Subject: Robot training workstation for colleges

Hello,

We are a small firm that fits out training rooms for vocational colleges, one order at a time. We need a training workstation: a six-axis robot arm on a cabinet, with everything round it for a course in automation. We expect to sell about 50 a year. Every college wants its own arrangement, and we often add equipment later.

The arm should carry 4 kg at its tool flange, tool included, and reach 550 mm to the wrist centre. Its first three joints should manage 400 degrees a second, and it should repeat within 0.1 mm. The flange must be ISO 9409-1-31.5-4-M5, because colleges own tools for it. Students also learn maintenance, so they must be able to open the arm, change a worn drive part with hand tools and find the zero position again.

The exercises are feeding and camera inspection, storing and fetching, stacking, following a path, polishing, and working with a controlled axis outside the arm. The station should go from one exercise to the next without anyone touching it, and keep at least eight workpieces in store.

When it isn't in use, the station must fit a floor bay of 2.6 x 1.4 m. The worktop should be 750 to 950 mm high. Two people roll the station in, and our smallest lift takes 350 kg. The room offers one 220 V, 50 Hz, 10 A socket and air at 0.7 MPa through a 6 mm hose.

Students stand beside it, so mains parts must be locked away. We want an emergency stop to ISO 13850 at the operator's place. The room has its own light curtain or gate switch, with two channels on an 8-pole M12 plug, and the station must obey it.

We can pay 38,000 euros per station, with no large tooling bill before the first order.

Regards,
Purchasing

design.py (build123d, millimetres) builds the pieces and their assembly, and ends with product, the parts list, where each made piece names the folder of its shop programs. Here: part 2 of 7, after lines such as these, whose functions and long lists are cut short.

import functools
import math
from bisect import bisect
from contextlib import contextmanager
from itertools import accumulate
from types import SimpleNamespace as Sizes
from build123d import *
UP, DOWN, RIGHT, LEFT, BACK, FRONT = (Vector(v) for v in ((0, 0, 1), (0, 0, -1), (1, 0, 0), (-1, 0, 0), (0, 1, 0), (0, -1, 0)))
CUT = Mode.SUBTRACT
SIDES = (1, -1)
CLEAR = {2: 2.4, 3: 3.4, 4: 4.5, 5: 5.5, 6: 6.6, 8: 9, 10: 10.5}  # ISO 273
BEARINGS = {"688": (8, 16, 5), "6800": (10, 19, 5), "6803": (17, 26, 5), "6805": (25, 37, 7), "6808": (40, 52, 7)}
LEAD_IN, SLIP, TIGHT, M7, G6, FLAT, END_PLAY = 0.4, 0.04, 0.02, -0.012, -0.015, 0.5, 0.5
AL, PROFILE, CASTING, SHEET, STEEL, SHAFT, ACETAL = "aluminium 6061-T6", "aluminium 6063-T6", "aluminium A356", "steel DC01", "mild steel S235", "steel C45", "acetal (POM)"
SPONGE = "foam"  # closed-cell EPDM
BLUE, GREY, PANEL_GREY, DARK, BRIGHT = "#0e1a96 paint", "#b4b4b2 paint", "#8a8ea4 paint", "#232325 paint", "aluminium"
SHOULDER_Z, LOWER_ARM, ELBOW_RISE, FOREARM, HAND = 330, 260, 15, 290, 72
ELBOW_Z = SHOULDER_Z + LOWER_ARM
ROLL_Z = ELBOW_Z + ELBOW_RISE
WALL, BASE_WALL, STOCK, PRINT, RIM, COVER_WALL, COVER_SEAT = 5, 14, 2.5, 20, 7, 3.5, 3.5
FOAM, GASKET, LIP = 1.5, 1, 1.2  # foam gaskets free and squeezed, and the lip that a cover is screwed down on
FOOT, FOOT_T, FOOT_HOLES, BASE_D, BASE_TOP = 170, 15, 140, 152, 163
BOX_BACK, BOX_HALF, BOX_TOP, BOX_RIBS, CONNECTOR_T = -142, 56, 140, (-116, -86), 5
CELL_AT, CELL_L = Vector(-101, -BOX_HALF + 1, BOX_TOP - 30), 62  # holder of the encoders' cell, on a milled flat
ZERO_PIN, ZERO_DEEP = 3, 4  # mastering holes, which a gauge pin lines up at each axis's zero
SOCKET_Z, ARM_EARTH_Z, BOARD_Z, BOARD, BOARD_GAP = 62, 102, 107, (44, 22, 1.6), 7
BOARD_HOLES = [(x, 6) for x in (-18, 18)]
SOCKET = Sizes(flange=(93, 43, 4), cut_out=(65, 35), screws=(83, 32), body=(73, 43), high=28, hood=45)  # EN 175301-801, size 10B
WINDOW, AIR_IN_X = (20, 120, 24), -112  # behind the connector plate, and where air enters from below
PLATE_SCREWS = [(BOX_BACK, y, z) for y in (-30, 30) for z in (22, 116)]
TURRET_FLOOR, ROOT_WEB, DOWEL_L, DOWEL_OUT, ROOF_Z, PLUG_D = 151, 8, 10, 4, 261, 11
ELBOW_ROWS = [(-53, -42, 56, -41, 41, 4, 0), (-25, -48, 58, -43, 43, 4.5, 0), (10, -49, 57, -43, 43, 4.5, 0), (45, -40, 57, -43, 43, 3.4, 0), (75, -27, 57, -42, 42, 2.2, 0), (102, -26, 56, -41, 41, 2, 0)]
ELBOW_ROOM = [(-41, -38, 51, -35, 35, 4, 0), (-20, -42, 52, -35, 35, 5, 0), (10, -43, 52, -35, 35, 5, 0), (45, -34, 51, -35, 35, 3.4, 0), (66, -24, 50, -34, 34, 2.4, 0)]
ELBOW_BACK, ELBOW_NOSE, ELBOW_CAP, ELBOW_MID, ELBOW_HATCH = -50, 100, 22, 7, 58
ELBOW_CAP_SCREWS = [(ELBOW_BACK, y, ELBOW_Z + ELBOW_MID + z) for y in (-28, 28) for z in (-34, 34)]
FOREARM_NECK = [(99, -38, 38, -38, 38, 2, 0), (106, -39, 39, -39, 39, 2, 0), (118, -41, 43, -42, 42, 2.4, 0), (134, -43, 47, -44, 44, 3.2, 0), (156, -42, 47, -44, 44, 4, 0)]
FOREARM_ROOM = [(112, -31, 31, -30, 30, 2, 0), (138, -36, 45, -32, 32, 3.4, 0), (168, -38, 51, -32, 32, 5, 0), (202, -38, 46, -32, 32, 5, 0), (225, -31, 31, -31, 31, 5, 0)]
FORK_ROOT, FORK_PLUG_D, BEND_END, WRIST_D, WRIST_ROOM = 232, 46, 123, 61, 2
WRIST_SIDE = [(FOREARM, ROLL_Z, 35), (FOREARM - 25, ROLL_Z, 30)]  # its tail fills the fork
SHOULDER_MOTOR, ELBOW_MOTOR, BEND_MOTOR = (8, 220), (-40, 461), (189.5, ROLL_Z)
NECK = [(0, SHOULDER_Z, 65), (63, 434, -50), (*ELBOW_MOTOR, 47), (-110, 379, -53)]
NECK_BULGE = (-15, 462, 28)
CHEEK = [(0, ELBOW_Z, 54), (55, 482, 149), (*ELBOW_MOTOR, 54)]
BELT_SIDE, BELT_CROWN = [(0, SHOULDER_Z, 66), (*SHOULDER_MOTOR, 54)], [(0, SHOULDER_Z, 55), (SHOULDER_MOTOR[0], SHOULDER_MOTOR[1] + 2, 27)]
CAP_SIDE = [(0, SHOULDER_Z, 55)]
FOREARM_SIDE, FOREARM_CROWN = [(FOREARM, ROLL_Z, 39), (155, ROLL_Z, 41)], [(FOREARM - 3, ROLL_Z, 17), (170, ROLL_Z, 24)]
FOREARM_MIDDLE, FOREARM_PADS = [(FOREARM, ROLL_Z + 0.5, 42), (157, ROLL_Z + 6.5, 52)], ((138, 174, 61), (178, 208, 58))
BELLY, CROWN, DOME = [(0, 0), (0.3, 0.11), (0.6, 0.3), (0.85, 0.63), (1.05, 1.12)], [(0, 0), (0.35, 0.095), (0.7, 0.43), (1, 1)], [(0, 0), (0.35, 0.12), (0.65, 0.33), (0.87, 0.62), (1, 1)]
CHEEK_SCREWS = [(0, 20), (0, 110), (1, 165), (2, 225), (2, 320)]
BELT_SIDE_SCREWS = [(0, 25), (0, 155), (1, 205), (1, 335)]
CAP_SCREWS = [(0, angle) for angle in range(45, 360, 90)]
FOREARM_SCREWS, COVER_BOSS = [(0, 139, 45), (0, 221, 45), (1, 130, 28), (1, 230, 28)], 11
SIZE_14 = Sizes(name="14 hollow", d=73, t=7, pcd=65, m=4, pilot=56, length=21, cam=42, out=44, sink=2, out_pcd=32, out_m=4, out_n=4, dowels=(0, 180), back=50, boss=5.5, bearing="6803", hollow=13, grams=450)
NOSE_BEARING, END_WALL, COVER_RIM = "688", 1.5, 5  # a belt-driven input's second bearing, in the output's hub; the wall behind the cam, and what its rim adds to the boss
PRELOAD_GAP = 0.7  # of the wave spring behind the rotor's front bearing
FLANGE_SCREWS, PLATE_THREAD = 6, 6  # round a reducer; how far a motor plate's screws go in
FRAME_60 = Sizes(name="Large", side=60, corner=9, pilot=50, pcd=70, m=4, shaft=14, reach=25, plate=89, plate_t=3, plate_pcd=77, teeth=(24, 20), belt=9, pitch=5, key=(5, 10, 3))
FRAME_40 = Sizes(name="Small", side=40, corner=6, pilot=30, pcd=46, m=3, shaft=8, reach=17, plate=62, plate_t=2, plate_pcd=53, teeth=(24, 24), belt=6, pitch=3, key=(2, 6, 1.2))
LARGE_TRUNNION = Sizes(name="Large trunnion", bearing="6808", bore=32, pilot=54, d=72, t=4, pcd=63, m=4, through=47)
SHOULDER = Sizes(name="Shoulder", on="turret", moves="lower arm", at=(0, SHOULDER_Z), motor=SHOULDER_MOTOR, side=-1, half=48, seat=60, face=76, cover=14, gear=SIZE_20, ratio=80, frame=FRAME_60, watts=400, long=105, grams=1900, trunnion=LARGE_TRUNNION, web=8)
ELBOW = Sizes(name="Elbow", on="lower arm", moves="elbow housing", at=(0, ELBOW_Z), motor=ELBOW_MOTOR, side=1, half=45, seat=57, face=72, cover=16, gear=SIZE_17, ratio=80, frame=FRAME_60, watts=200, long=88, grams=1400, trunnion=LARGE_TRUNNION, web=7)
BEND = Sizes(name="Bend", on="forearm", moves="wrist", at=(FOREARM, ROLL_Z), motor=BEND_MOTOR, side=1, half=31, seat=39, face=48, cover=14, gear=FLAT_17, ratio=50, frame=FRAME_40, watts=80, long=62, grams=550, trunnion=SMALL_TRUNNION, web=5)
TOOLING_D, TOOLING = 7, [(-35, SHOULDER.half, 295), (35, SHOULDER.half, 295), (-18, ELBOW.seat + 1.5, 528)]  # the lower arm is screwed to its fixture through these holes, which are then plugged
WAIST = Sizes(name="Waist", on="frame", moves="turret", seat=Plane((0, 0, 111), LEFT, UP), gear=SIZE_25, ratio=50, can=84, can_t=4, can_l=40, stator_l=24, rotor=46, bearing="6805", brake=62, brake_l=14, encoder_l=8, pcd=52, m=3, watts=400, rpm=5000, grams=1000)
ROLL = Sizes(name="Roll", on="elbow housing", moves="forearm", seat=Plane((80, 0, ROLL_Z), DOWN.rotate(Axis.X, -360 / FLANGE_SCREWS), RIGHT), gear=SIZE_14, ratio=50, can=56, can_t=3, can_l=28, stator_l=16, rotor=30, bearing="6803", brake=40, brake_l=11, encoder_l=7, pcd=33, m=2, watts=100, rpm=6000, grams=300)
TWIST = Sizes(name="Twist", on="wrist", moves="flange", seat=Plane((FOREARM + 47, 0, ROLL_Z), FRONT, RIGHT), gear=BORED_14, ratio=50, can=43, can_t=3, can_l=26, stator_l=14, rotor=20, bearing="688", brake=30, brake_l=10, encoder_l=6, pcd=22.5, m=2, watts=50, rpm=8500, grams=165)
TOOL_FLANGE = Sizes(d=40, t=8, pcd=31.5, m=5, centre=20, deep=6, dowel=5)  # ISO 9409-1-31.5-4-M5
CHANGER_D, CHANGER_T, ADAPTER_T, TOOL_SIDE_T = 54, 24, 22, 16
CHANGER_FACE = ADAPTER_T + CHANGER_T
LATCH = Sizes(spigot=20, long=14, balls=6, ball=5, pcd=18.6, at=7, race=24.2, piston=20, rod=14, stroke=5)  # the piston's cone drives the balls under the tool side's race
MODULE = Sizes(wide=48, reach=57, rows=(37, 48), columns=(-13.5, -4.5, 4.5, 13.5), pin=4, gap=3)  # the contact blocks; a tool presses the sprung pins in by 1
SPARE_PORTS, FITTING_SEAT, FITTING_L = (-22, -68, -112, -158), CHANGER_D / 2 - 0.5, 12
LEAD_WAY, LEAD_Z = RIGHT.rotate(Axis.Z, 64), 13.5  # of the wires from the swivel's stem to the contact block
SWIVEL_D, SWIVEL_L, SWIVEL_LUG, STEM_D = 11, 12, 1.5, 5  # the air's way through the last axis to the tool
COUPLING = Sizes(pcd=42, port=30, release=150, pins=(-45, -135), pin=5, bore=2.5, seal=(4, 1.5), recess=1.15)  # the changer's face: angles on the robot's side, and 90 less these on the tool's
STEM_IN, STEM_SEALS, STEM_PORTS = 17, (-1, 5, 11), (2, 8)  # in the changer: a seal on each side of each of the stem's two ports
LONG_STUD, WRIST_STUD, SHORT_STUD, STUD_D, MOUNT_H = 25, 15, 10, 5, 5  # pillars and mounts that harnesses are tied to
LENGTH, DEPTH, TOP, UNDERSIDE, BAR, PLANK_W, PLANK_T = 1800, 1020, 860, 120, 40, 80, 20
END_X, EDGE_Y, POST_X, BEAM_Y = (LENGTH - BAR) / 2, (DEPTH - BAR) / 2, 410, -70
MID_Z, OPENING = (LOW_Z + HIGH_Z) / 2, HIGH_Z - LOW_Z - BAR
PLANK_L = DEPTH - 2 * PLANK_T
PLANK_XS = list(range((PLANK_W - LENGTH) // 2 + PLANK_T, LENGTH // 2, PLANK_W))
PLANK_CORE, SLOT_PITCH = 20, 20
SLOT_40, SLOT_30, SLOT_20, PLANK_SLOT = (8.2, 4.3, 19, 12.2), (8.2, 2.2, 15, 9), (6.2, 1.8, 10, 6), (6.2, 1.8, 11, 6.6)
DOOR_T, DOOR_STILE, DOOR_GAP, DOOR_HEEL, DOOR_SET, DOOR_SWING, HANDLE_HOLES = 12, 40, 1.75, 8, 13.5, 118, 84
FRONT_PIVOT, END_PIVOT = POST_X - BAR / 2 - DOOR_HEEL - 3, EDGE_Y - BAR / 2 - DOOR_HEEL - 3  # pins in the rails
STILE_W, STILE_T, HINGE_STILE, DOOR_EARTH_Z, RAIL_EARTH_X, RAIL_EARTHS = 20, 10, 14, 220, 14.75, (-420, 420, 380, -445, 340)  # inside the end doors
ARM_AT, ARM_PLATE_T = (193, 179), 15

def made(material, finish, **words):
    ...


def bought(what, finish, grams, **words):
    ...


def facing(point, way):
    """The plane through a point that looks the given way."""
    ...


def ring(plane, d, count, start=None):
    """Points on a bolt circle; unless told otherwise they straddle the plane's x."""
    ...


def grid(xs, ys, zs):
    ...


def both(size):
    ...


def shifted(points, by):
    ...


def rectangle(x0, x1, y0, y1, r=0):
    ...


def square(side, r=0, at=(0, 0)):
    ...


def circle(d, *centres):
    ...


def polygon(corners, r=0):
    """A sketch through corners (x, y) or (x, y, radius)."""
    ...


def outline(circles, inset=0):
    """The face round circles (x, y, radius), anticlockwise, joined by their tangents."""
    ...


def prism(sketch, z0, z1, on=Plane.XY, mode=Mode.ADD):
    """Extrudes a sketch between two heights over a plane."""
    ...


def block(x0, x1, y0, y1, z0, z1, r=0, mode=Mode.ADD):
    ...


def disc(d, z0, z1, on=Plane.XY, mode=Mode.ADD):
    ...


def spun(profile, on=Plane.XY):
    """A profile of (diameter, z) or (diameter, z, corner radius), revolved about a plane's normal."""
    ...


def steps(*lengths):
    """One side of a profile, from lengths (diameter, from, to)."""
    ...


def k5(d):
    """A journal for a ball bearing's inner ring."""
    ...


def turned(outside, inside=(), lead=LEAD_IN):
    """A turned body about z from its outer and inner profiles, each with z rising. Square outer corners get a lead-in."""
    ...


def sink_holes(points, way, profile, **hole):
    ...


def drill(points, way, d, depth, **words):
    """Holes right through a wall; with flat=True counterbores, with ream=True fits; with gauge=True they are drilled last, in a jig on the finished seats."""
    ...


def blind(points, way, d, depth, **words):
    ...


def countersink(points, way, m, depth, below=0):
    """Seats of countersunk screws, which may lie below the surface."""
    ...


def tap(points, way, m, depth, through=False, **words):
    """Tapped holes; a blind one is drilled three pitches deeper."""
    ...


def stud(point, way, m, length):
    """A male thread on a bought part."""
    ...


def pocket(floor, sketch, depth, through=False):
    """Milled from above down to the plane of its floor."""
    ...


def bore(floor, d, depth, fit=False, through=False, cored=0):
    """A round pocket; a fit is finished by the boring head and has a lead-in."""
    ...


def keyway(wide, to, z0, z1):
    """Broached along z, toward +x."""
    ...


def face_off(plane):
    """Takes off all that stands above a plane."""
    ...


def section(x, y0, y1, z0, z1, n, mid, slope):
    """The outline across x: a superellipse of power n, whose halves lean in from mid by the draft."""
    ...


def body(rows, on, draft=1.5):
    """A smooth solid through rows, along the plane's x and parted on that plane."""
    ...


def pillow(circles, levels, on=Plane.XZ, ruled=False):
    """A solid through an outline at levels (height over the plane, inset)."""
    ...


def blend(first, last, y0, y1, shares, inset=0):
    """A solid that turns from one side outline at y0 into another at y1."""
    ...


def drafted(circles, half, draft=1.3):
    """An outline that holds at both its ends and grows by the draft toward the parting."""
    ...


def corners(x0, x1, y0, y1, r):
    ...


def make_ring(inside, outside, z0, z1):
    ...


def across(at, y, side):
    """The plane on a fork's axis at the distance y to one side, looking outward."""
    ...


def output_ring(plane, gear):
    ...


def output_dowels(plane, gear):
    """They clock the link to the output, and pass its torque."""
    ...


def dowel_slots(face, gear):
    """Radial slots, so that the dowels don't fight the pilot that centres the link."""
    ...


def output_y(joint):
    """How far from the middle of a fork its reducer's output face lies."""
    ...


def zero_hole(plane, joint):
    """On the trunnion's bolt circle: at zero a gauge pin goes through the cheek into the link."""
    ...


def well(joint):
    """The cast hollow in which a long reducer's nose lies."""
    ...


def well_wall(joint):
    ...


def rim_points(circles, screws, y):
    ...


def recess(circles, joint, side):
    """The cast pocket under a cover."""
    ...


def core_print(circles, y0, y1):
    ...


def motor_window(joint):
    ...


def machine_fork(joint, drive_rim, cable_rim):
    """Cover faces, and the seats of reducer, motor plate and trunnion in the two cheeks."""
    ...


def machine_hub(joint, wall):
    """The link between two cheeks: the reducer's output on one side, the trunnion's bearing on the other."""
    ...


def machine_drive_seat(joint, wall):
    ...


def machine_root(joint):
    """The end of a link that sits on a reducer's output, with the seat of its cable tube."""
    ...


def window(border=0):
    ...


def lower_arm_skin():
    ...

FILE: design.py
@functools.cache
def lower_arm_core():
    with BuildPart() as core:
        add(pillow(NECK, [(-37, WALL + 2), (0, WALL + 0.5), (37, WALL + 2)], ruled=True))
        add([drafted([(*ELBOW_MOTOR, 39)], ELBOW.half, 3), drafted([(*NECK_BULGE[:2], NECK_BULGE[2] - WALL - 1)], 24, 2)])  # the collars and the bulge are hollow too
        add(well_wall(SHOULDER), mode=CUT)
        add(motor_window(ELBOW))
        add(core_print([(ELBOW_MOTOR[0] + 4, ELBOW_MOTOR[1] - 12, 31)], -30, -ELBOW.seat - 12))
        add(core_print([(*SHOULDER.at, LARGE_TRUNNION.through / 2 - 3)], 30, SHOULDER.half + 16))
    return core.part


@made(CASTING, BLUE)
def make_lower_arm():
    with BuildPart() as arm:
        add(lower_arm_skin())
        add(lower_arm_core(), mode=CUT)
        face_off(facing((0, 0, SHOULDER_Z - NECK[0][2] + 1), DOWN))  # where the gate was
        for side in SIDES:
            drill([(x, side * y, z) for x, y, z in TOOLING], FRONT * side, TOOLING_D, 12, tooling=True)
        machine_hub(SHOULDER, 11)
        machine_fork(ELBOW, (CHEEK, CHEEK_SCREWS), (CHEEK, CHEEK_SCREWS))
    return arm.part


ELBOW_PLANE, FOREARM_PLANE = (Plane((0, 0, z), RIGHT, FRONT) for z in (ELBOW_Z, ROLL_Z))
HATCH_FACE = facing((ELBOW_BACK, 0, ELBOW_Z + ELBOW_MID), LEFT)


def draft_end(x, way):
    """Leans the stock on a body's square end away from the parting."""
    prism(polygon([(x, 0), (x - way * 1.4, 60), (x + way * 9, 60), (x + way * 9, -60), (x - way * 1.4, -60)]), ELBOW_Z - 80, ROLL_Z + 80, mode=CUT)


@functools.cache
def elbow_skin():
    with BuildPart() as skin:
        add(body(ELBOW_ROWS, ELBOW_PLANE))
        add(spun([(0, -ELBOW.half), (70, -ELBOW.half), (80, 0), (70, ELBOW.half), (0, ELBOW.half)], across(ELBOW.at, 0, 1)))
        add(drafted(corners(44, 66, ROLL_Z + 30, ROLL_Z + 44, 4), 20, 2))  # pad for the user's equipment
        draft_end(ELBOW_ROWS[0][0] + 0.2, -1)
        draft_end(ELBOW_ROWS[-1][0] - 0.2, 1)
        add(well(ELBOW), mode=CUT)
    return skin.part


@functools.cache
def elbow_core():
    with BuildPart() as core:
        add(body(ELBOW_ROOM, ELBOW_PLANE))
        add(spun([(0, -20), (50, -20), (50, STOCK), (69, STOCK, 2), (69, 40), (0, 46)], ROLL.seat))
        add(spun([(0, -14), (ELBOW_HATCH, -14), (ELBOW_HATCH, 20), (0, 26)], HATCH_FACE))
        add(well_wall(ELBOW), mode=CUT)
    return core.part


@made(CASTING, BLUE)
def make_elbow_housing():
    with BuildPart() as housing:
        add(elbow_skin())
        add(elbow_core(), mode=CUT)
        face_off(facing((ELBOW_NOSE, 0, ROLL_Z), RIGHT))
        bore(ROLL.seat, SIZE_14.d + 1, ELBOW_NOSE - ROLL.seat.origin.X, cored=ROLL.can - 8)
        machine_drive_seat(ROLL, 14)
        face_off(facing((ELBOW_BACK, 0, ELBOW_Z), LEFT))
        tap(ELBOW_CAP_SCREWS, RIGHT, 3, 7.5)
        machine_hub(ELBOW, 13)
        tap(grid([55], both(12), [ROLL_Z + 44.5]), DOWN, 3, 4, gauge=True)
        blind([(ELBOW_NOSE - 6, 0, ROLL_Z - 41.2)], UP, ZERO_PIN, ZERO_DEEP / 2, gauge=True)
    return housing.part


@functools.cache
def forearm_skin():
    bosses = [(point.X, point.Z) for point in rim_points(FOREARM_SIDE, FOREARM_SCREWS, 0)]
    with BuildPart() as recesses:
        add([recess(FOREARM_SIDE, BEND, side) for side in SIDES])
        add([drafted([(x, z, COVER_BOSS / 2), (x, z + math.copysign(16, z - ROLL_Z), COVER_BOSS)], BEND.face + 3 * STOCK, 2) for x, z in bosses], mode=CUT)
    with BuildPart() as skin:
        for side in SIDES:
            add(blend(FOREARM_MIDDLE, FOREARM_SIDE, 0, side * BEND.face, BELLY))
        add(body(FOREARM_NECK, FOREARM_PLANE))
        for x0, x1, top in FOREARM_PADS:  # pads for the user's equipment
            add(drafted(corners(x0, x1, ROLL_Z + 30, ROLL_Z + top, 4), 20, 2))
        draft_end(FOREARM_NECK[0][0] + 0.2, -1)
        add(recesses.part, mode=CUT)
    return skin.part


def forearm_gap():
    """The room between the cheeks, with a saddle for the wrist's barrel at each end of its swing."""
    with BuildPart() as gap:
        prism(rectangle(FORK_ROOT, FOREARM + 55, *both(BEND.half + WRIST_ROOM), 6), ROLL_Z - 62, ROLL_Z + 62)
        for side in SIDES:
            disc(WRIST_D + 2 * WRIST_ROOM, 0, 100, Plane((FOREARM, 0, ROLL_Z), BACK, RIGHT.rotate(Axis.Y, side * BEND_END)))
    return gap.part


@functools.cache
def forearm_core():
    with BuildPart() as core:
        add(body(FOREARM_ROOM, FOREARM_PLANE))
        add(motor_window(BEND))
        add(core_print(corners(142, 212, ROLL_Z - 21, ROLL_Z + 21, 12), -20, -BEND.seat - 12))
    return core.part


@made(CASTING, BLUE)
def make_forearm():
    with BuildPart() as forearm:
        add(forearm_skin())
        add(forearm_gap(), mode=CUT)
        add(forearm_core(), mode=CUT)
        machine_root(ROLL)
        bore(facing((FORK_ROOT - 8, 0, ROLL_Z), RIGHT), FORK_PLUG_D, 8, through=True)  # the driver's way to the root screws
        machine_fork(BEND, (FOREARM_SIDE, FOREARM_SCREWS), (FOREARM_SIDE, FOREARM_SCREWS))
        tap(grid((148, 164), both(11), [ROLL_Z + FOREARM_PADS[0][2] + 0.5]), DOWN, 4, 5, gauge=True)  # in the rear pad
        blind([(ELBOW_NOSE + 7, 0, ROLL_Z - 40)], UP, ZERO_PIN, ZERO_DEEP + 1, gauge=True)
    return forearm.part


@functools.cache
def wrist_skin():
    half, long = BEND.half, TWIST.seat.origin.X - FOREARM
    with BuildPart() as skin:
        for side in SIDES:
            add(pillow(WRIST_SIDE, [(0, 0), (side * 12, 0.5), (side * 22, 1.4), (side * 28, 2.8), (side * half, 4.5)]))
        add(spun([(0, -long), (WRIST_D - 3, -long), (WRIST_D, -16), (WRIST_D, 1.5), (0, 3.5)], facing(TWIST.seat.origin, RIGHT)))
    return skin.part


@functools.cache
def wrist_core():
    with BuildPart() as core:
        add(spun([(0, -94), (44.5, -94, 19), (44.5, -16), (38, -12), (38, 30), (0, 35)], facing(TWIST.seat.origin, RIGHT)))
        block(FORK_ROOT, TWIST.seat.origin.X - TWIST.can_l - 2, output_y(BEND) - BEND.web, BEND.half, ROLL_Z - 30, ROLL_Z + 30, mode=CUT)  # web behind the reducer's output
    return core.part


@made(CASTING, BLUE)
def make_wrist_housing():
    with BuildPart() as housing:
        add(wrist_skin())
        add(wrist_core(), mode=CUT)
        face_off(TWIST.seat)
        machine_drive_seat(TWIST, 16)
        machine_hub(BEND, 17)
        blind([TWIST.seat.origin + Vector(-6, 0, -30.5)], UP, ZERO_PIN, ZERO_DEEP, gauge=True)  # its gauge reaches to the flange's pin hole
    return housing.part


# ---------------------------------------------------------------- Arm: covers and gaskets
def screw_notches(spots, ways, d):
    """Room for screw heads, open to the outside."""
    return Sketch([outline([(*spot, d / 2), (*tuple(Vector(spot) + way * 2 * d)[:2], 0.8 * d)]) for spot, way in zip(spots, ways)])


def side_cover(circles, screws, joint, side, top=None):
    """A crowned shell with a boss and a sunk seat for each screw, and a lip round its gasket."""
    y, high = joint.face + GASKET, joint.cover - GASKET
    top = top or [(x, z, r - 0.42 * high) for x, z, r in circles]
    points = rim_points(circles, screws, side * y)
    spots = [(point.X, point.Z) for point in points]
    with BuildPart() as room:
        add(blend(circles, top, side * (y - 1), side * (y + high - COVER_WALL), [(rise, 0.8 * share) for rise, share in CROWN], COVER_WALL + 0.3))
        prism(circle(14, *spots), -side * (y - 2), -side * (y + high), Plane.XZ, CUT)
    with BuildPart() as cover:
        add(blend(circles, top, side * y, side * (y + high), CROWN))
        add(room.part, mode=CUT)
        prism(outline(circles) - outline(circles, LIP), -side * joint.face, -side * y, Plane.XZ)
        prism(screw_notches(spots, [RIGHT.rotate(Axis.Z, angle) for _, angle in screws], 7.5), -side * (y + COVER_SEAT), -side * (y + high + 1), Plane.XZ, CUT)
        drill(points, BACK * side, CLEAR[3], COVER_SEAT)
    return cover.part


def gasket(circles, screws):
    """It passes inside the screws"""
    spots = [(point.X, point.Z) for point in rim_points(circles, screws, 0)]
    with BuildPart() as part:
        prism(outline(circles, LIP + 0.2) - outline(circles, RIM + 0.5), *both(FOAM / 2), Plane.XZ)
        prism(screw_notches(spots, [RIGHT.rotate(Axis.Z, angle) for _, angle in screws], CLEAR[3]), *both(FOAM), Plane.XZ, CUT)
    return part.part


@made("ASA", BLUE)
def make_shoulder_cap():
    with BuildPart() as cap:
        add(side_cover(CAP_SIDE, CAP_SCREWS, SHOULDER, 1))
        add(spun([(72, 0), (74, -1), (120, -1), (120, 0)], across(SHOULDER.at, SHOULDER.face + SHOULDER.cover, 1)), mode=CUT)  # step round the crown
    return cap.part


@made("ASA", BLUE)
def make_shoulder_belt_cover():
    return side_cover(BELT_SIDE, BELT_SIDE_SCREWS, SHOULDER, -1, BELT_CROWN)


@made("ASA", BLUE)
def make_elbow_belt_cover():
    return side_cover(CHEEK, CHEEK_SCREWS, ELBOW, 1)


@made("ASA", BLUE)
def make_elbow_cable_cover():
    return side_cover(CHEEK, CHEEK_SCREWS, ELBOW, -1)


@made("ASA", BLUE)
def make_forearm_cover():
    """It carries the forearm's skin on over the belt, and turned over, over the wires."""
    y, top = BEND.face + GASKET, BEND.face + BEND.cover
    points = rim_points(FOREARM_SIDE, FOREARM_SCREWS, BEND.face)
    with BuildPart() as cover:
        add(blend(FOREARM_SIDE, FOREARM_CROWN, y, top, DOME))
        add(blend(FOREARM_SIDE, FOREARM_CROWN, y - 1, top - COVER_WALL, [(rise, 0.8 * share) for rise, share in DOME], COVER_WALL + 0.3)
            .cut(*(Solid.make_cylinder(COVER_BOSS / 2 + 1, BEND.cover, facing(point + FRONT, BACK)) for point in points)), mode=CUT)
        prism(outline(FOREARM_SIDE) - outline(FOREARM_SIDE, LIP), -BEND.face, -y, Plane.XZ)
        prism(circle(RIM, *((point.X, point.Z) for point in points)), -BEND.face, -y, Plane.XZ)
        drill(shifted(points, BACK * BEND.cover), FRONT, 6.5, top - y - COVER_SEAT, flat=True)
        drill(points, BACK, CLEAR[3], GASKET + COVER_SEAT)
    return cover.part


@made("ASA", BLUE)
def make_elbow_cap():
    _, low, high, _, half, n, _ = ELBOW_ROWS[0]
    back = facing((ELBOW_BACK, 0, 0), LEFT)
    spots = [(z, y) for _, y, z in ELBOW_CAP_SCREWS]
    ways = [Vector(z - ELBOW_Z - ELBOW_MID, y).normalized() for z, y in spots]

    def dome(start, long, wall):
        levels = [(start - h * long, wall + inset) for h, inset in ((0, 0), (0.35, 1.4), (0.7, 5), (1, 11))]
        return Solid.make_loft([ELBOW_PLANE * section(x, low + inset, high - inset, inset - half, half - inset, n, 0, 0.03) for x, inset in levels])
    with BuildPart() as room:
        add(dome(ELBOW_BACK + 1, ELBOW_CAP + 1 - COVER_WALL, COVER_WALL))
        prism(screw_notches(spots, ways, 13), -2, ELBOW_CAP, back, CUT)
        prism(circle(3 * ELBOW_HATCH) - circle(ELBOW_HATCH + 5), GASKET, ELBOW_CAP, HATCH_FACE, CUT)  # land that presses the gasket
    with BuildPart() as cap:
        add(dome(ELBOW_BACK, ELBOW_CAP, 0))
        add(room.part, mode=CUT)
        prism(screw_notches(spots, ways, 7), COVER_SEAT, ELBOW_CAP + 1, back, CUT)
        drill(ELBOW_CAP_SCREWS, LEFT, CLEAR[3], COVER_SEAT)
    return cap.part


@made(SPONGE, "black rubber")
def make_cap_gasket():
    return gasket(CAP_SIDE, CAP_SCREWS)


@made(SPONGE, "black rubber")
def make_turret_gasket():
    return gasket(BELT_SIDE, BELT_SIDE_SCREWS)


@made(SPONGE, "black rubber")
def make_cheek_gasket():
    return gasket(CHEEK, CHEEK_SCREWS)


@made(SPONGE, "black rubber")
def make_forearm_gasket():
    with BuildPart() as part:
        prism(outline(FOREARM_SIDE, LIP + 0.2) - outline(FOREARM_SIDE, RIM - 1.5), *both(FOAM / 2), Plane.XZ)
    return part.part


@made(SPONGE, "black rubber")
def make_hatch_gasket():
    with BuildPart() as part:
        prism(circle(ELBOW_HATCH + 14) - circle(ELBOW_HATCH + 2), *both(FOAM / 2))
    return part.part


@made(SPONGE, "black rubber")
def make_window_gasket():
    with BuildPart() as part:
        prism(window(3) - window(), *both(FOAM / 2))
    return part.part


def cup_end(gear):
    return gear.length - 2 * gear.out_m - 2


def nose_end(gear):
    return gear.length - gear.sink - 2


def belted(joint):
    return hasattr(joint, "frame")


def front_bearing_end(gear):
    return BEARINGS[gear.bearing][2] - gear.boss


def make_reducer_housing(joint):
    """Behind a belt it carries the input shaft's bearing; behind a frameless motor it is open, and slides over the wave generator."""
    gear = joint.gear
    outside, race, nose, way = BEARINGS[gear.bearing][1], cup_end(gear), nose_end(gear), gear.out + 0.1
    boss = [(gear.back, -gear.boss, 0)] if belted(joint) else []
    mouth = (outside + SLIP / 2, -gear.boss, END_WALL) if belted(joint) else (gear.back + COVER_RIM + SLIP / 2, 0, END_WALL)
    with BuildPart() as housing:
        turned(steps(*boss, (gear.d, 0, gear.t), (gear.pilot, gear.t, nose)),
               steps(mouth, (gear.cam + 2.1, END_WALL, race), (way, race, race + 0.45), (way + 5, race + 0.45, race + 2.55), (way, race + 2.55, nose - 1.5), (gear.out + 6, nose - 1.5, nose)))
        drill(ring(Plane.XY, gear.pcd, FLANGE_SCREWS, 0), UP, CLEAR[gear.m], gear.t)
    return housing.part


def make_reducer_cover(gear):
    """It seats the rotor's front bearing; its rim is clamped between the motor's can and the reducer's housing."""
    seat, shoulder = BEARINGS[gear.bearing][1] + SLIP / 2, front_bearing_end(gear) + PRELOAD_GAP
    with BuildPart() as cover:
        turned(steps((gear.back, -gear.boss, 0), (gear.back + COVER_RIM, 0, END_WALL)), steps((seat, -gear.boss, shoulder), (seat - 3, shoulder, END_WALL)))
    return cover.part


def make_reducer_output(joint):
    """Flexspline and output flange, with the race of the crossed-roller bearing."""
    gear = joint.gear
    race, hub = cup_end(gear), BEARINGS[NOSE_BEARING][1] + SLIP / 2 if belted(joint) else gear.hollow or 10
    with BuildPart() as output:
        turned(steps((gear.out, race, race + 0.5), (gear.out + 5, race + 0.5, race + 2.5), (gear.out, race + 2.5, gear.length)), steps((hub, race, gear.length)))
        tap(output_ring(Plane.XY.offset(gear.length), gear), DOWN, gear.out_m, 2 * gear.out_m + 1, through=True)
        blind(output_dowels(Plane.XY.offset(gear.length), gear), DOWN, gear.out_m, DOWEL_L - DOWEL_OUT)
    return output.part


def make_wave_generator(joint):
    gear, race = joint.gear, cup_end(joint.gear)
    journal, near, far = BEARINGS[gear.bearing][0], END_WALL + 0.1, race - 0.1
    with BuildPart() as wave:
        if belted(joint):
            frame, (nose, _, width) = joint.frame, BEARINGS[NOSE_BEARING]
            turned(steps((frame.shaft, gear.t - frame.reach, -gear.boss), (k5(journal), -gear.boss, END_WALL), (journal + 2, END_WALL, near), (gear.cam, near, far), (nose + 2, far, race), (k5(nose), race, race + width)))
            key_seat(frame, gear.t - belt_lane(frame))
        else:
            start = front_bearing_end(gear)
            turned(steps((journal + 2.4, start, near), (gear.cam, near, far)), steps((journal - TIGHT, start, far)))
            bore_flat(journal, start + 1.5, far - 1)
    return wave.part


def belt_lane(frame):
    """How far the belt's middle stands off the motor's seat."""
    return frame.reach - frame.belt / 2 - 1


def key_top(frame):
    side, _, deep = frame.key
    return frame.shaft / 2 - deep + side


def make_key(frame):
    """It lies along a shaft on z, toward +x."""
    side, long, _ = frame.key
    with BuildPart() as key:
        with BuildSketch(facing((key_top(frame), 0, 0), LEFT)):
            SlotOverall(long, side)
        extrude(amount=side)
    return key.part


def key_seat(frame, z):
    add(Pos(0, 0, z) * make_key(frame), mode=CUT)


def shaft_flat(d, z0, z1):
    block(d / 2 - FLAT, d, -d, d, z0, z1, mode=CUT)


def bore_flat(d, z0, z1):
    """Makes a hub's bore a D, to suit the flat of its shaft."""
    prism(circle(d + 1) & rectangle(d / 2 - FLAT + TIGHT, d, -d, d), z0, z1)


def stator_z(joint):
    return joint.can_t - joint.gear.boss - 2 - joint.stator_l


def tail_z(joint):
    return -joint.can_l - joint.brake_l - joint.encoder_l


def tail(joint, what):
    """Where a motor's leads, screws and cable pillar stand on the back of its encoder."""
    if belted(joint):
        r, z, angles = joint.frame.side * 0.27, -joint.long, {"power": 50, "brake": 0, "signal": -50, "stud": 200}
    else:
        r, z, angles = joint.pcd / 2, tail_z(joint), {"power": 116, "brake": 162, "signal": 204, "stud": 335, "screw": 70, "other screw": 250}
    return Vector(r, 0, z).rotate(Axis.Z, angles[what])


def tail_spots(joint, *names):
    return [tuple(tail(joint, name))[:2] for name in names]


def socket_mouths(joint):
    for what in ("power", "brake", "signal"):
        at = tail(joint, what)
        prism(rectangle(-3, 3, -2.4, 2.4), 0, 1, Plane(at, (at.X, at.Y, 0), UP), CUT)


def motor_can(joint):
    gear, (_, outside, width), end = joint.gear, BEARINGS[joint.bearing], -joint.can_l
    with BuildPart() as can:
        turned(steps((joint.can - 3 * SLIP, end, 0), (gear.d, 0, joint.can_t)),
               steps((outside - 3, end, end + 2), (outside + M7, end + 2, end + 2 + width), (gear.back - 4, end + 2 + width, stator_z(joint)), (gear.back + SLIP / 2, stator_z(joint), joint.can_t)))
        drill(ring(Plane.XY.offset(joint.can_t), gear.pcd, FLANGE_SCREWS, 0), DOWN, CLEAR[gear.m], joint.can_t)
        tap([(*spot, end) for spot in tail_spots(joint, "screw", "other screw")], UP, joint.m, width + 2, through=True)
        drill([(*spot, end) for spot in tail_spots(joint, "power")], UP, 3.5, width + 2)
    return can.part


def rotor_shaft(joint):
    journal, _, width = BEARINGS[joint.bearing]
    start, shoulder, collar, end = tail_z(joint), 2 + width - joint.can_l, joint.can_t - joint.gear.boss, joint.can_t + cup_end(joint.gear) - 1
    with BuildPart() as shaft:
        turned(steps((k5(journal), start, shoulder), (journal + 2, shoulder, collar), (k5(journal), collar, end)), steps((joint.gear.hollow or STEM_D + 0.5, start, end)), lead=0.3)
        for z0, z1 in ((start - 4, -1 - joint.can_l), (collar + width + 1, end + 4)):  # flats for the brake's hub and the wave generator
            pocket(facing((journal / 2 - FLAT, 0, 0), RIGHT), rectangle(z0, z1, -8, 8, 3.2), FLAT + 0.1)
    return shaft.part


def tube_ends(joint):
    return tail_z(joint) - 3, joint.can_t + joint.gear.length + ROOT_WEB + 1


@made(SHAFT, "blackened steel")
def make_waist_motor_can():
    return motor_can(WAIST)


@made(SHAFT, "blackened steel")
def make_roll_motor_can():
    return motor_can(ROLL)


@made(AL, BLUE)
def make_twist_motor_can():
    return motor_can(TWIST)


@made(SHAFT, "steel")
def make_waist_rotor_shaft():
    return rotor_shaft(WAIST)


@made(SHAFT, "steel")
def make_roll_rotor_shaft():
    return rotor_shaft(ROLL)


@made(SHAFT, "steel")
def make_twist_rotor_shaft():
    return rotor_shaft(TWIST)


def cable_tube(joint):
    """The loom slides in it: both mouths are countersunk and rounded, and it is coated with PTFE."""
    inside, (z0, z1) = joint.gear.hollow - 3, tube_ends(joint)
    mouth = inside + 1.4
    with BuildPart() as tube:
        add(make_ring(inside, inside + 2, z0, z1))
        for z, way in ((z0, UP), (z1, DOWN)):
            sink_holes([(0, 0, z)], way, [(mouth, 0), (0, mouth / 2)], d=inside, depth=2, sunk=mouth)
    return tube.part


@made(AL, BRIGHT)
def make_waist_cable_tube():
    return cable_tube(WAIST)


@made(AL, BRIGHT)
def make_roll_cable_tube():
    return cable_tube(ROLL)


def make_frameless_stator(joint):
    with BuildPart() as stator:
        add(make_ring(joint.rotor + 0.8, joint.gear.back - SLIP, stator_z(joint), stator_z(joint) + joint.stator_l))
        prism(circle(3, *tail_spots(joint, "power")), tail_z(joint), stator_z(joint))  # sleeved leads
    return stator.part


def make_ring_brake(joint):
    z0, z1, hub = -joint.can_l - joint.brake_l, -joint.can_l, BEARINGS[joint.bearing][0] + 8.4
    with BuildPart() as brake:
        add(make_ring(hub, joint.brake, z0, z1))
        drill([(*spot, z0) for spot in tail_spots(joint, "screw", "other screw")], UP, CLEAR[joint.m], joint.brake_l)
        drill([(*spot, z0) for spot in tail_spots(joint, "power")], UP, 3.5, joint.brake_l)
        prism(circle(3, *tail_spots(joint, "brake")), tail_z(joint), z0)
    return brake.part


def make_brake_hub(joint):
    journal, z0, z1 = BEARINGS[joint.bearing][0], 1 - joint.can_l - joint.brake_l, -1 - joint.can_l
    with BuildPart() as hub:
        add(make_ring(journal - TIGHT, journal + 8, z0, z1))
        bore_flat(journal, z0, z1)
    return hub.part


def make_ring_encoder(joint):
    z = tail_z(joint)
    with BuildPart() as encoder:
        add(make_ring(BEARINGS[joint.bearing][0] + 6.6, joint.brake, z, z + joint.encoder_l))
        drill([tail(joint, "screw"), tail(joint, "other screw")], UP, CLEAR[joint.m], joint.encoder_l)
        drill([tail(joint, "power"), tail(joint, "brake")], UP, 3.5, joint.encoder_l)
        socket_mouths(joint)
        tap([tail(joint, "stud")], UP, 3, joint.encoder_l, through=True)
    return encoder.part


def servo_cuts(joint):
    """Where a servomotor's stator ends and where its brake ends."""
    return -round(0.55 * joint.long), -round(0.8 * joint.long)


OUTLETS = {"power": (-12, -37, -56, 14), "brake": (1, -34, -94, 8), "signal": (10, -34, -124, 8)}  # of the sealed motor's moulded-in cables: place and width


def cable_outlet(what):
    x, y, z, wide = OUTLETS[what]
    block(x - wide / 2, x + wide / 2, y - wide / 2, -20, z - 16, z, 2)


def make_servo_stator(joint):
    frame, (end, _) = joint.frame, servo_cuts(joint)
    with BuildPart() as stator:
        prism(square(frame.side, frame.corner), end, 0)
        disc(frame.pilot, 0, 2)
        disc(frame.side / 2 + 1, end + 4, -4, mode=CUT)
        disc(frame.shaft + 0.1, end, 2, mode=CUT)
        tap(ring(Plane.XY, frame.pcd, 4), DOWN, frame.m, 2.5 * frame.m, through=True)
        if joint is POSITIONER:
            cable_outlet("power")
            block(-6, 6, frame.side / 2, frame.side / 2 + 2, end + 8, end + 38)  # cover of the winding's joints
        else:
            prism(circle(3, *tail_spots(joint, "power")), -joint.long, end)
    return stator.part


def make_servo_brake(joint):
    top, end = servo_cuts(joint)
    with BuildPart() as brake:
        prism(square(joint.frame.side, joint.frame.corner + 3), end, top)
        disc(joint.frame.shaft + 0.4, end, top, mode=CUT)
        if joint is POSITIONER:
            cable_outlet("brake")
        else:
            prism(circle(3.5, *tail_spots(joint, "power")), end, top, mode=CUT)
            prism(circle(3, *tail_spots(joint, "brake")), -joint.long, end)
    return brake.part

def make_servo_encoder(joint):
    _, top = servo_cuts(joint)
    with BuildPart() as encoder:
        prism(square(0.84 * joint.frame.side, joint.frame.corner + 3), -joint.long, top)
        disc(joint.frame.shaft + 0.4, top - 5, top, mode=CUT)
        if joint is POSITIONER:
            cable_outlet("signal")
        else:
            prism(circle(3.5, *tail_spots(joint, "power", "brake")), -joint.long, top, mode=CUT)
            socket_mouths(joint)
            tap([tail(joint, "stud")], UP, 3, 6, through=True)
    return encoder.part


def make_servo_rotor(joint):
    frame, (core, end) = joint.frame, servo_cuts(joint)
    with BuildPart() as rotor:
        turned(steps((frame.shaft, end - 4, core + 4.1), (frame.side / 2, core + 4.1, -4.1), (frame.shaft, -4.1, frame.reach)))
        if joint is POSITIONER:
            shaft_flat(frame.shaft, 5, frame.reach)
        else:
            key_seat(frame, belt_lane(frame))
    return rotor.part


def motor_plate(frame):
    """Its four slots let the motor slide to tension the belt."""
    with BuildPart() as plate:
        with BuildSketch():
            Circle(frame.plate / 2)
            Circle(frame.pilot / 2 + 0.1, mode=CUT)
            with PolarLocations(frame.plate_pcd / 2, 4, rotate=False):
                SlotCenterToCenter(1.5, CLEAR[frame.m], mode=CUT)
        extrude(amount=frame.plate_t)
        drill(ring(Plane.XY, frame.pcd, 4), UP, CLEAR[frame.m], frame.plate_t)
    return plate.part


@made(STEEL, "zinc steel")
def make_large_motor_plate():
    return motor_plate(FRAME_60)


@made(STEEL, "zinc steel")
def make_small_motor_plate():
    return motor_plate(FRAME_40)


def pulley_d(frame, teeth):
    return round(frame.pitch * (teeth / math.pi - 0.23), 1)


def make_pulley(frame, teeth):
    half, d = frame.belt / 2 + 1, pulley_d(frame, teeth)
    with BuildPart() as pulley:
        turned(steps((d + 5, -half, 0.7 - half), (d, 0.7 - half, half)), steps((frame.shaft + 0.03, -half, half)), lead=0)
        keyway(frame.key[0], key_top(frame) + 0.3, -half, half)
        prism(circle(0.5 * frame.pitch, *(tuple(point)[:2] for point in ring(Plane.XY, d - 0.6, teeth, 0))), 0.7 - half, half, mode=CUT)
        tap([(d / 2, 0, 0)], LEFT, frame.m, d / 2 - key_top(frame), through=True)
    return pulley.part


def make_belt(span, d, far_d, t, width):
    """A closed belt round two wheels, the second along x."""
    wheels = [(0, 0, d / 2 + t), (span, 0, far_d / 2 + t)]
    with BuildPart() as belt:
        prism(outline(wheels), *both(width / 2))
        prism(outline(wheels, t), *both(width / 2), mode=CUT)
    return belt.part


def trunnion(joint):
    """It slides in its bearing, so that the reducer alone places the link along the axis."""
    pin, (journal, outside, width), reach = joint.trunnion, BEARINGS[joint.trunnion.bearing], joint.seat - joint.half
    with BuildPart() as part:
        turned(steps((journal + G6, -reach - width, END_PLAY - reach), (journal + 3, END_PLAY - reach, 2 - reach), (pin.pilot - SLIP, 2 - reach, 0), (pin.d, 0, pin.t)),
               [(pin.bore + 2, -reach - width), (pin.bore, 1 - reach - width), (pin.bore, pin.t - 4), (pin.bore + 8, pin.t)])
        drill(ring(Plane.XY.offset(pin.t), pin.pcd, 4), DOWN, CLEAR[pin.m], pin.t)
        drill(zero_hole(Plane.XY.offset(pin.t), joint), DOWN, CLEAR[ZERO_PIN], pin.t)
    return part.part


@made(SHAFT, "blackened steel")
def make_large_trunnion():
    return trunnion(SHOULDER)


@made(SHAFT, "blackened steel")
def make_small_trunnion():
    return trunnion(BEND)


def tie_bridge(top):
    block(-3.5, 3.5, -3, 3, top - 4.5, top)
    block(-2, 2, -3, 3, top - 3.5, top - 1.5, mode=CUT)


def make_pillar(length):
    with BuildPart() as pillar:
        disc(STUD_D, 0, length - 4)
        tie_bridge(length)
        stud((0, 0, 0), DOWN, 3, 5)
    return pillar.part


def make_plug(d):
    with BuildPart() as plug:
        disc(d + 0.7, -10, 0)
        disc(d - 3, -10, -1.5, mode=CUT)
    return plug.part


# ---------------------------------------------------------------- Arm: flange, tool changer, foot and connectors
@made("stainless steel 303", "stainless steel")
def make_tool_flange():
    flange, gear = TOOL_FLANGE, TWIST.gear
    face, floor = Plane.XY.offset(flange.t), flange.t - flange.deep
    with BuildPart() as part:
        turned(steps((10 - SLIP, -3, 0), (flange.d, 0, flange.t)), steps((6, -3, floor), (flange.centre, floor, flange.t)))
        drill(output_ring(face, gear), DOWN, 5.7, 3.5, flat=True)  # eight screws and two dowels to the reducer
        drill(output_ring(face, gear), DOWN, 3.2, flange.t)
        dowel_slots(Plane.XY, gear)
        tap(ring(face, flange.pcd, 4, 0), DOWN, flange.m, flange.t, through=True)
        drill(ring(face, flange.pcd, 1, 45), DOWN, flange.dowel, flange.t, ream=True)
    return part.part


SWIVEL = "rotary union with two air ways for 1.8 tube and four slip rings of 24 V 1.5 A, made to order, with a coaxial stem and three seals"
CHANGER = "pneumatic tool changer 5 kg with ball lock, locked by spring and freed by its air cylinder, with two locating pins, a sealed through port and eight contacts of 3 A"
STEM_END = HAND - (TWIST.seat.origin.X - FOREARM) - tail_z(TWIST) + STEM_IN
STEM_FACE, SEAL_ROOT = STEM_END - STEM_IN, 3.8


@bought(SWIVEL, "brass", 9)
def make_air_swivel():
    lugs = tail_spots(TWIST, "screw", "other screw")
    with BuildPart() as swivel:
        disc(SWIVEL_D, -SWIVEL_L, 0)
        prism(outline([(*lug, 3) for lug in lugs]), -SWIVEL_LUG, 0)
        add(spun([(0, 2 - SWIVEL_L), *steps((STEM_D + 2.1, 2 - SWIVEL_L, -2), (STEM_D + 0.1, -2, 0)), (0, 0)]), mode=CUT)
        drill(lugs, DOWN, CLEAR[TWIST.m], SWIVEL_LUG)
    return swivel.part


@bought(SWIVEL, "stainless steel", 10)
def make_swivel_stem():
    with BuildPart() as stem:
        turned(steps((STEM_D + 2, 2.1 - SWIVEL_L, -2.1), (STEM_D, -2.1, STEM_END)))
        shaft_flat(STEM_D, STEM_END - 3, STEM_END)
        for z in STEM_SEALS:
            prism(circle(STEM_D + 1) - circle(SEAL_ROOT), STEM_FACE + z - 0.5, STEM_FACE + z + 0.5, mode=CUT)
        blind([(STEM_D / 2, 0, STEM_FACE + z) for z in STEM_PORTS], LEFT, 2, STEM_D / 2)
    return stem.part


def on_coupling(angle, z=0):
    return Vector(COUPLING.pcd / 2, 0, z).rotate(Axis.Z, angle)


def make_o_ring(inside, cord):
    with BuildPart() as seal:
        Torus((inside + cord) / 2, cord / 2)
    return seal.part


def fitting_seat(angle, z):
    way = RIGHT.rotate(Axis.Z, angle)
    return Plane(way * FITTING_SEAT + UP * z, UP, way)


def air_ports(seats):
    for seat in seats:
        disc(10, 0, 1, seat, CUT)
        tap([seat.origin], -seat.z_dir, 5, 5)


MASTER_PORTS = [fitting_seat(angle, CHANGER_FACE - 10) for angle in SPARE_PORTS]
TOOL_PORTS = [fitting_seat(side * (90 - COUPLING.port), TOOL_SIDE_T / 2) for side in SIDES]
LATCH_BALLS = ring(Plane.XY.offset(CHANGER_FACE + LATCH.at), LATCH.pcd, LATCH.balls, 15)  # turned so that the screws' heads pass
CHAMBER = ADAPTER_T + 2, CHANGER_FACE - 2


@bought(f"{CHANGER}, robot side", "blackened steel", 260)
def make_changer_master():
    """On its adapter plate, which is drilled for the swivel's stem."""
    top, spigot, pin = CHANGER_FACE, TOOL_FLANGE.deep - 1, COUPLING.pin - TIGHT
    with BuildPart() as master:
        turned(steps((TOOL_FLANGE.centre - SLIP, -spigot, 0), (CHANGER_D + 2, 0, 8), (CHANGER_D - 2, 8, ADAPTER_T - 4), (CHANGER_D - 7, ADAPTER_T - 4, ADAPTER_T), (CHANGER_D, ADAPTER_T, top), (LATCH.spigot, top, top + LATCH.long)), lead=1)
        drill(ring(Plane.XY.offset(top), TOOL_FLANGE.pcd, 4, 0), DOWN, 9, top - 10, flat=True)
        drill(ring(Plane.XY, TOOL_FLANGE.pcd, 4, 0), UP, CLEAR[5], 10)
        prism(circle(TOOL_FLANGE.dowel - SLIP, tuple(ring(Plane.XY, TOOL_FLANGE.pcd, 1, 45)[0])[:2]), -5, 0)
        disc(STEM_D, -spigot, STEM_IN + 0.5, mode=CUT)  # socket of the swivel's stem
        bore_flat(STEM_D, STEM_IN - 2.5, STEM_IN + 0.5)
        disc(3.2, 0, CHANGER_D, Plane((0, 0, LEAD_Z), z_dir=LEAD_WAY), CUT)
        release = on_coupling(COUPLING.release)
        for z, riser, end in zip(STEM_PORTS, (on_coupling(COUPLING.port), release), (top, CHAMBER[1])):  # to the tool, and to the front of the piston
            disc(STEM_D + 1.5, z - 1.2, z + 1.2, mode=CUT)
            disc(2, 0, riser.length, Plane((0, 0, z), z_dir=riser), CUT)
            prism(circle(COUPLING.bore, (riser.X, riser.Y)), z - 1.2, end, mode=CUT)
        disc(1.6, 0, release.length, Plane((0, 0, CHAMBER[1] - 1), z_dir=release), CUT)
        disc(LATCH.piston, *CHAMBER, mode=CUT)
        disc(LATCH.rod, CHAMBER[1], top + LATCH.long, mode=CUT)
        for ball in LATCH_BALLS:
            disc(LATCH.ball + SLIP, 0, LATCH.spigot, Plane((0, 0, ball.Z), UP, (ball.X, ball.Y, 0)), CUT)
        disc(COUPLING.seal[0] + 2 * COUPLING.seal[1] - 0.1, -COUPLING.recess, 0, Plane(on_coupling(COUPLING.port, top)), CUT)  # a tool squeezes the O-ring by 23%
        add([spun([(0, 0), (pin, 0), (pin, 4), (pin - 2, 6), (0, 6)], Plane(on_coupling(angle, top))) for angle in COUPLING.pins])
        air_ports(MASTER_PORTS)
    return master.part


@bought(f"{CHANGER}, robot side", "steel", 30)
def make_changer_piston():
    """Drawn locked, where its spring holds it; the balls rest on the plain land behind its cone, so no load can push it back."""
    head, land, cam = CHAMBER[1] - 6, CHANGER_FACE + LATCH.at, LATCH.pcd - LATCH.ball - SLIP
    with BuildPart() as piston:
        turned([*steps((8, CHAMBER[0] + LATCH.stroke, head), (LATCH.piston - SLIP, head, CHAMBER[1] - 1), (LATCH.rod + 2, CHAMBER[1] - 1, CHAMBER[1]), (LATCH.rod - SLIP, CHAMBER[1], land - 2), (cam, land - 2, land + 1)),
                (cam - 4.5, land + LATCH.stroke + 0.5)], lead=0)
    return piston.part


@bought(f"{CHANGER}, robot side", "chrome", 0.5)
def make_changer_ball():
    with BuildPart() as ball:
        Sphere(LATCH.ball / 2)
    return ball.part


def contact_field(border):
    return rectangle(MODULE.columns[0] - border, MODULE.columns[-1] + border, MODULE.rows[0] - border, MODULE.rows[-1] + border, 2)


CONTACT_SPOTS = [(x, y) for x in MODULE.columns for y in MODULE.rows]


@bought(f"{CHANGER}, robot side", "#b484ac plastic", 40)
def make_changer_contacts():
    with BuildPart() as contacts:
        block(*both(MODULE.wide / 2), CHANGER_D / 5, MODULE.reach, ADAPTER_T + 1, CHANGER_FACE, 3)
        disc(CHANGER_D, 0, CHANGER_FACE, mode=CUT)
        prism(contact_field(6), CHANGER_FACE - 2, CHANGER_FACE, mode=CUT)
    return contacts.part


@bought(f"{CHANGER}, robot side", "brass", 15)
def make_changer_pins():
    with BuildPart() as pins:
        prism(contact_field(6), CHANGER_FACE - 2, CHANGER_FACE + 1)  # the insert that carries them
        prism(circle(MODULE.pin, *CONTACT_SPOTS), CHANGER_FACE, CHANGER_FACE + MODULE.gap + 1)
    return pins.part


@bought("push-in fitting M5 for 3 tube, self-sealing", "brass", 4)
def make_air_fitting():
    with BuildPart() as fitting:
        with BuildSketch():
            RegularPolygon(4, 6, major_radius=False)
        extrude(amount=FITTING_L - 4)
        disc(7.5, 0, FITTING_L)
        stud((0, 0, 0), DOWN, 5, 3.5)
        disc(2, -3.5, FITTING_L, mode=CUT)
    return fitting.part


@made(STEEL, DARK)
def make_arm_plate():
    with BuildPart() as plate:
        half, box = FOOT / 2 + 1, BOX_HALF + 3
        prism(polygon([(half, -half), (half, half), (-half, half), (-half, box), (BOX_BACK, box), (BOX_BACK, -box), (-half, -box), (-half, -half)], 12), -ARM_PLATE_T, 0)
        drill(grid(both(FOOT_HOLES / 2), both(FOOT_HOLES / 2), [0]), DOWN, CLEAR[8], ARM_PLATE_T)
        tap([(AIR_IN_X, 0, 0)], DOWN, 16, ARM_PLATE_T, through=True)
    return plate.part


@bought("two-way push-in bulkhead M16, for 4 and 1.8 tube", "brass", 25)
def make_air_bulkhead():
    with BuildPart() as union:
        with BuildSketch():
            RegularPolygon(9.5, 6, major_radius=False)
        extrude(amount=5)
        stud((0, 0, 0), DOWN, 16, ARM_PLATE_T)
    return union.part


SOCKET_SCREWS = [(SOCKET_Z + x, y) for x in both(SOCKET.screws[0] / 2) for y in both(SOCKET.screws[1] / 2)]
BOARD_SCREWS = [(BOARD_Z + up, y) for y, up in BOARD_HOLES]
ARM_EARTHS = {"arm socket": (ARM_EARTH_Z, -6, 0), "arm motors": (ARM_EARTH_Z, 6, 0)}


def socket_block(size, z0, z1, less=0, mode=Mode.ADD):
    long, wide = size[0] / 2 - less, size[1] / 2 - less
    block(SOCKET_Z - long, SOCKET_Z + long, -wide, wide, CONNECTOR_T + z0, CONNECTOR_T + z1, 3, mode)


@made(STEEL, BLUE)
def make_connector_plate():
    with BuildPart() as plate:
        block(14, 126, -35, 35, 0, CONNECTOR_T, 4)
        socket_block(SOCKET.cut_out, -CONNECTOR_T, 0, mode=CUT)
        drill([(z, y, 0) for _, y, z in PLATE_SCREWS], UP, CLEAR[4], CONNECTOR_T)
        tap(BOARD_SCREWS, UP, 3, CONNECTOR_T, through=True)
        tap([*SOCKET_SCREWS, *ARM_EARTHS.values()], UP, 4, CONNECTOR_T, through=True)
    return plate.part


@bought("heavy-duty bulkhead socket size 10B, 42 crimp contacts and earth, 230/400 V 4 kV 10 A, IP65", "black plastic", 150)
def make_arm_socket():
    with BuildPart() as socket:
        socket_block(SOCKET.flange, 0, SOCKET.flange[2])
        socket_block(SOCKET.body, 0, SOCKET.high)
        socket_block(SOCKET.cut_out, -CONNECTOR_T, SOCKET.high + 12, 0.5)
        drill([(*spot, CONNECTOR_T) for spot in SOCKET_SCREWS], UP, CLEAR[4], SOCKET.flange[2])
    return socket.part


@bought("heavy-duty hood size 10B, side entry, with locking clip", "black plastic", 170)
def make_arm_plug():
    with BuildPart() as hood:
        socket_block(SOCKET.body, SOCKET.high, SOCKET.high + SOCKET.hood)
        socket_block(SOCKET.cut_out, SOCKET.high, SOCKET.high + 12, 0.5, CUT)
    return hood.part


@bought("sealed AA cell holder M20 with screw cap and lead, with a lithium cell ER14505 3.6 V 2.6 Ah", "black plastic", 40)
def make_cell_holder():
    with BuildPart() as holder:
        turned(steps((17.5, -CELL_L, 0), (25, 0, 3), (22, 3, 10)))
        stud((0, 0, 0), DOWN, 20, 12)
        block(-8, 8, -1, 1, 8, 10, mode=CUT)
    return holder.part


@made("FR4", "green")
def make_encoder_board():
    long, wide, t = BOARD
    with BuildPart() as board:
        block(*both(long / 2), *both(wide / 2), 0, t)
        drill(BOARD_HOLES, UP, 3.2, t)
    return board.part


# ---------------------------------------------------------------- Cabinet
def slotted(side, slot, core, cells=1):
    """The section of a T-slot profile of one or two square cells."""
    mouth, lip, inside, deep = slot
    floor = side / 2 - deep - side / 18
    half = [(mouth / 2, -1), (mouth / 2, lip), (inside / 2, lip), (inside / 2, deep - inside / 2 + floor), (floor, deep)]
    groove = polygon([(u, side / 2 - v) for u, v in half] + [(-u, side / 2 - v) for u, v in half[::-1]])
    centres = [(side * (k - (cells - 1) / 2), 0) for k in range(cells)]
    with BuildSketch() as sketch:
        RectangleRounded(side * cells, side, side / 20)
        add([Pos(centre) * Rot(0, 0, angle) * groove for centre in centres for angle in (0, 180)] + [Pos(centres[0]) * Rot(0, 0, 90) * groove, Pos(centres[-1]) * Rot(0, 0, -90) * groove], mode=CUT)
        add(circle(core, *centres), mode=CUT)
    return sketch.sketch


def tap_ends(length, m, depth, xs=(0,)):
    for side in SIDES:
        tap(grid(xs, [0], [side * length / 2]), DOWN * side, m, depth)


def frame_bar(length, tapped=True, key_holes=(), pivot=0, earths=()):
    """A 40 x 40 bar along z. Button heads in its tapped ends slide into the next bar's slot, and are tightened through that bar's key holes"""
    with BuildPart() as bar:
        prism(slotted(BAR, SLOT_40, 6.8), *both(length / 2))
        if tapped:
            tap_ends(length, 8, 20)
        drill(grid([BAR / 2], [0], key_holes), LEFT, 7, BAR)
        drill(grid([0], [BAR / 2], key_holes), FRONT, 7.5, BAR)
        if pivot:
            drill(grid([-DOOR_SET], [BAR / 2], both(pivot)), FRONT, 6, BAR, ream=True)
        tap(grid([RAIL_EARTH_X], [BAR / 2], earths), FRONT, 4, 6)
    return bar.part


@made(PROFILE, DARK)
def make_front_rail():
    return frame_bar(LENGTH, False, both(END_X) + both(POST_X), FRONT_PIVOT)


@made(PROFILE, DARK)
def make_rear_rail():
    return frame_bar(LENGTH, False, both(END_X) + both(POST_X))


@made(PROFILE, DARK)
def make_cross_rail():
    return frame_bar(DEPTH - 2 * BAR, key_holes=[BEAM_Y, *(ARM_AT[1] + y for y in both(FOOT_HOLES / 2))])


@made(PROFILE, DARK)
def make_end_rail():
    return frame_bar(DEPTH - 2 * BAR, key_holes=[BEAM_Y], pivot=END_PIVOT, earths=RAIL_EARTHS)


@made(PROFILE, DARK)
def make_beam():
    return frame_bar(2 * POST_X - BAR)


@made(PROFILE, DARK)
def make_post():
    return frame_bar(OPENING)


TRIM_SEAT = -6.2
TRIM_SCREWS = [x + math.copysign(PLANK_CORE, x) for x in PLANK_XS] + [-(LENGTH - PLANK_T) / 2, (LENGTH - PLANK_T) / 2]


@made(PROFILE, DARK)
def make_long_trim():
    with BuildPart() as trim:
        prism(slotted(PLANK_T, SLOT_20, 4.2), *both(LENGTH / 2))
        countersink(grid([TRIM_SEAT], [0], TRIM_SCREWS), RIGHT, 5, PLANK_T / 2 - TRIM_SEAT, PLANK_T / 2 + TRIM_SEAT)
    return trim.part


def small_bar(length):
    with BuildPart() as bar:
        prism(slotted(PLANK_T, SLOT_20, 4.2), *both(length / 2))
        tap_ends(length, 5, 14)
    return bar.part


@made(PROFILE, DARK)
def make_end_trim():
    return small_bar(PLANK_L)
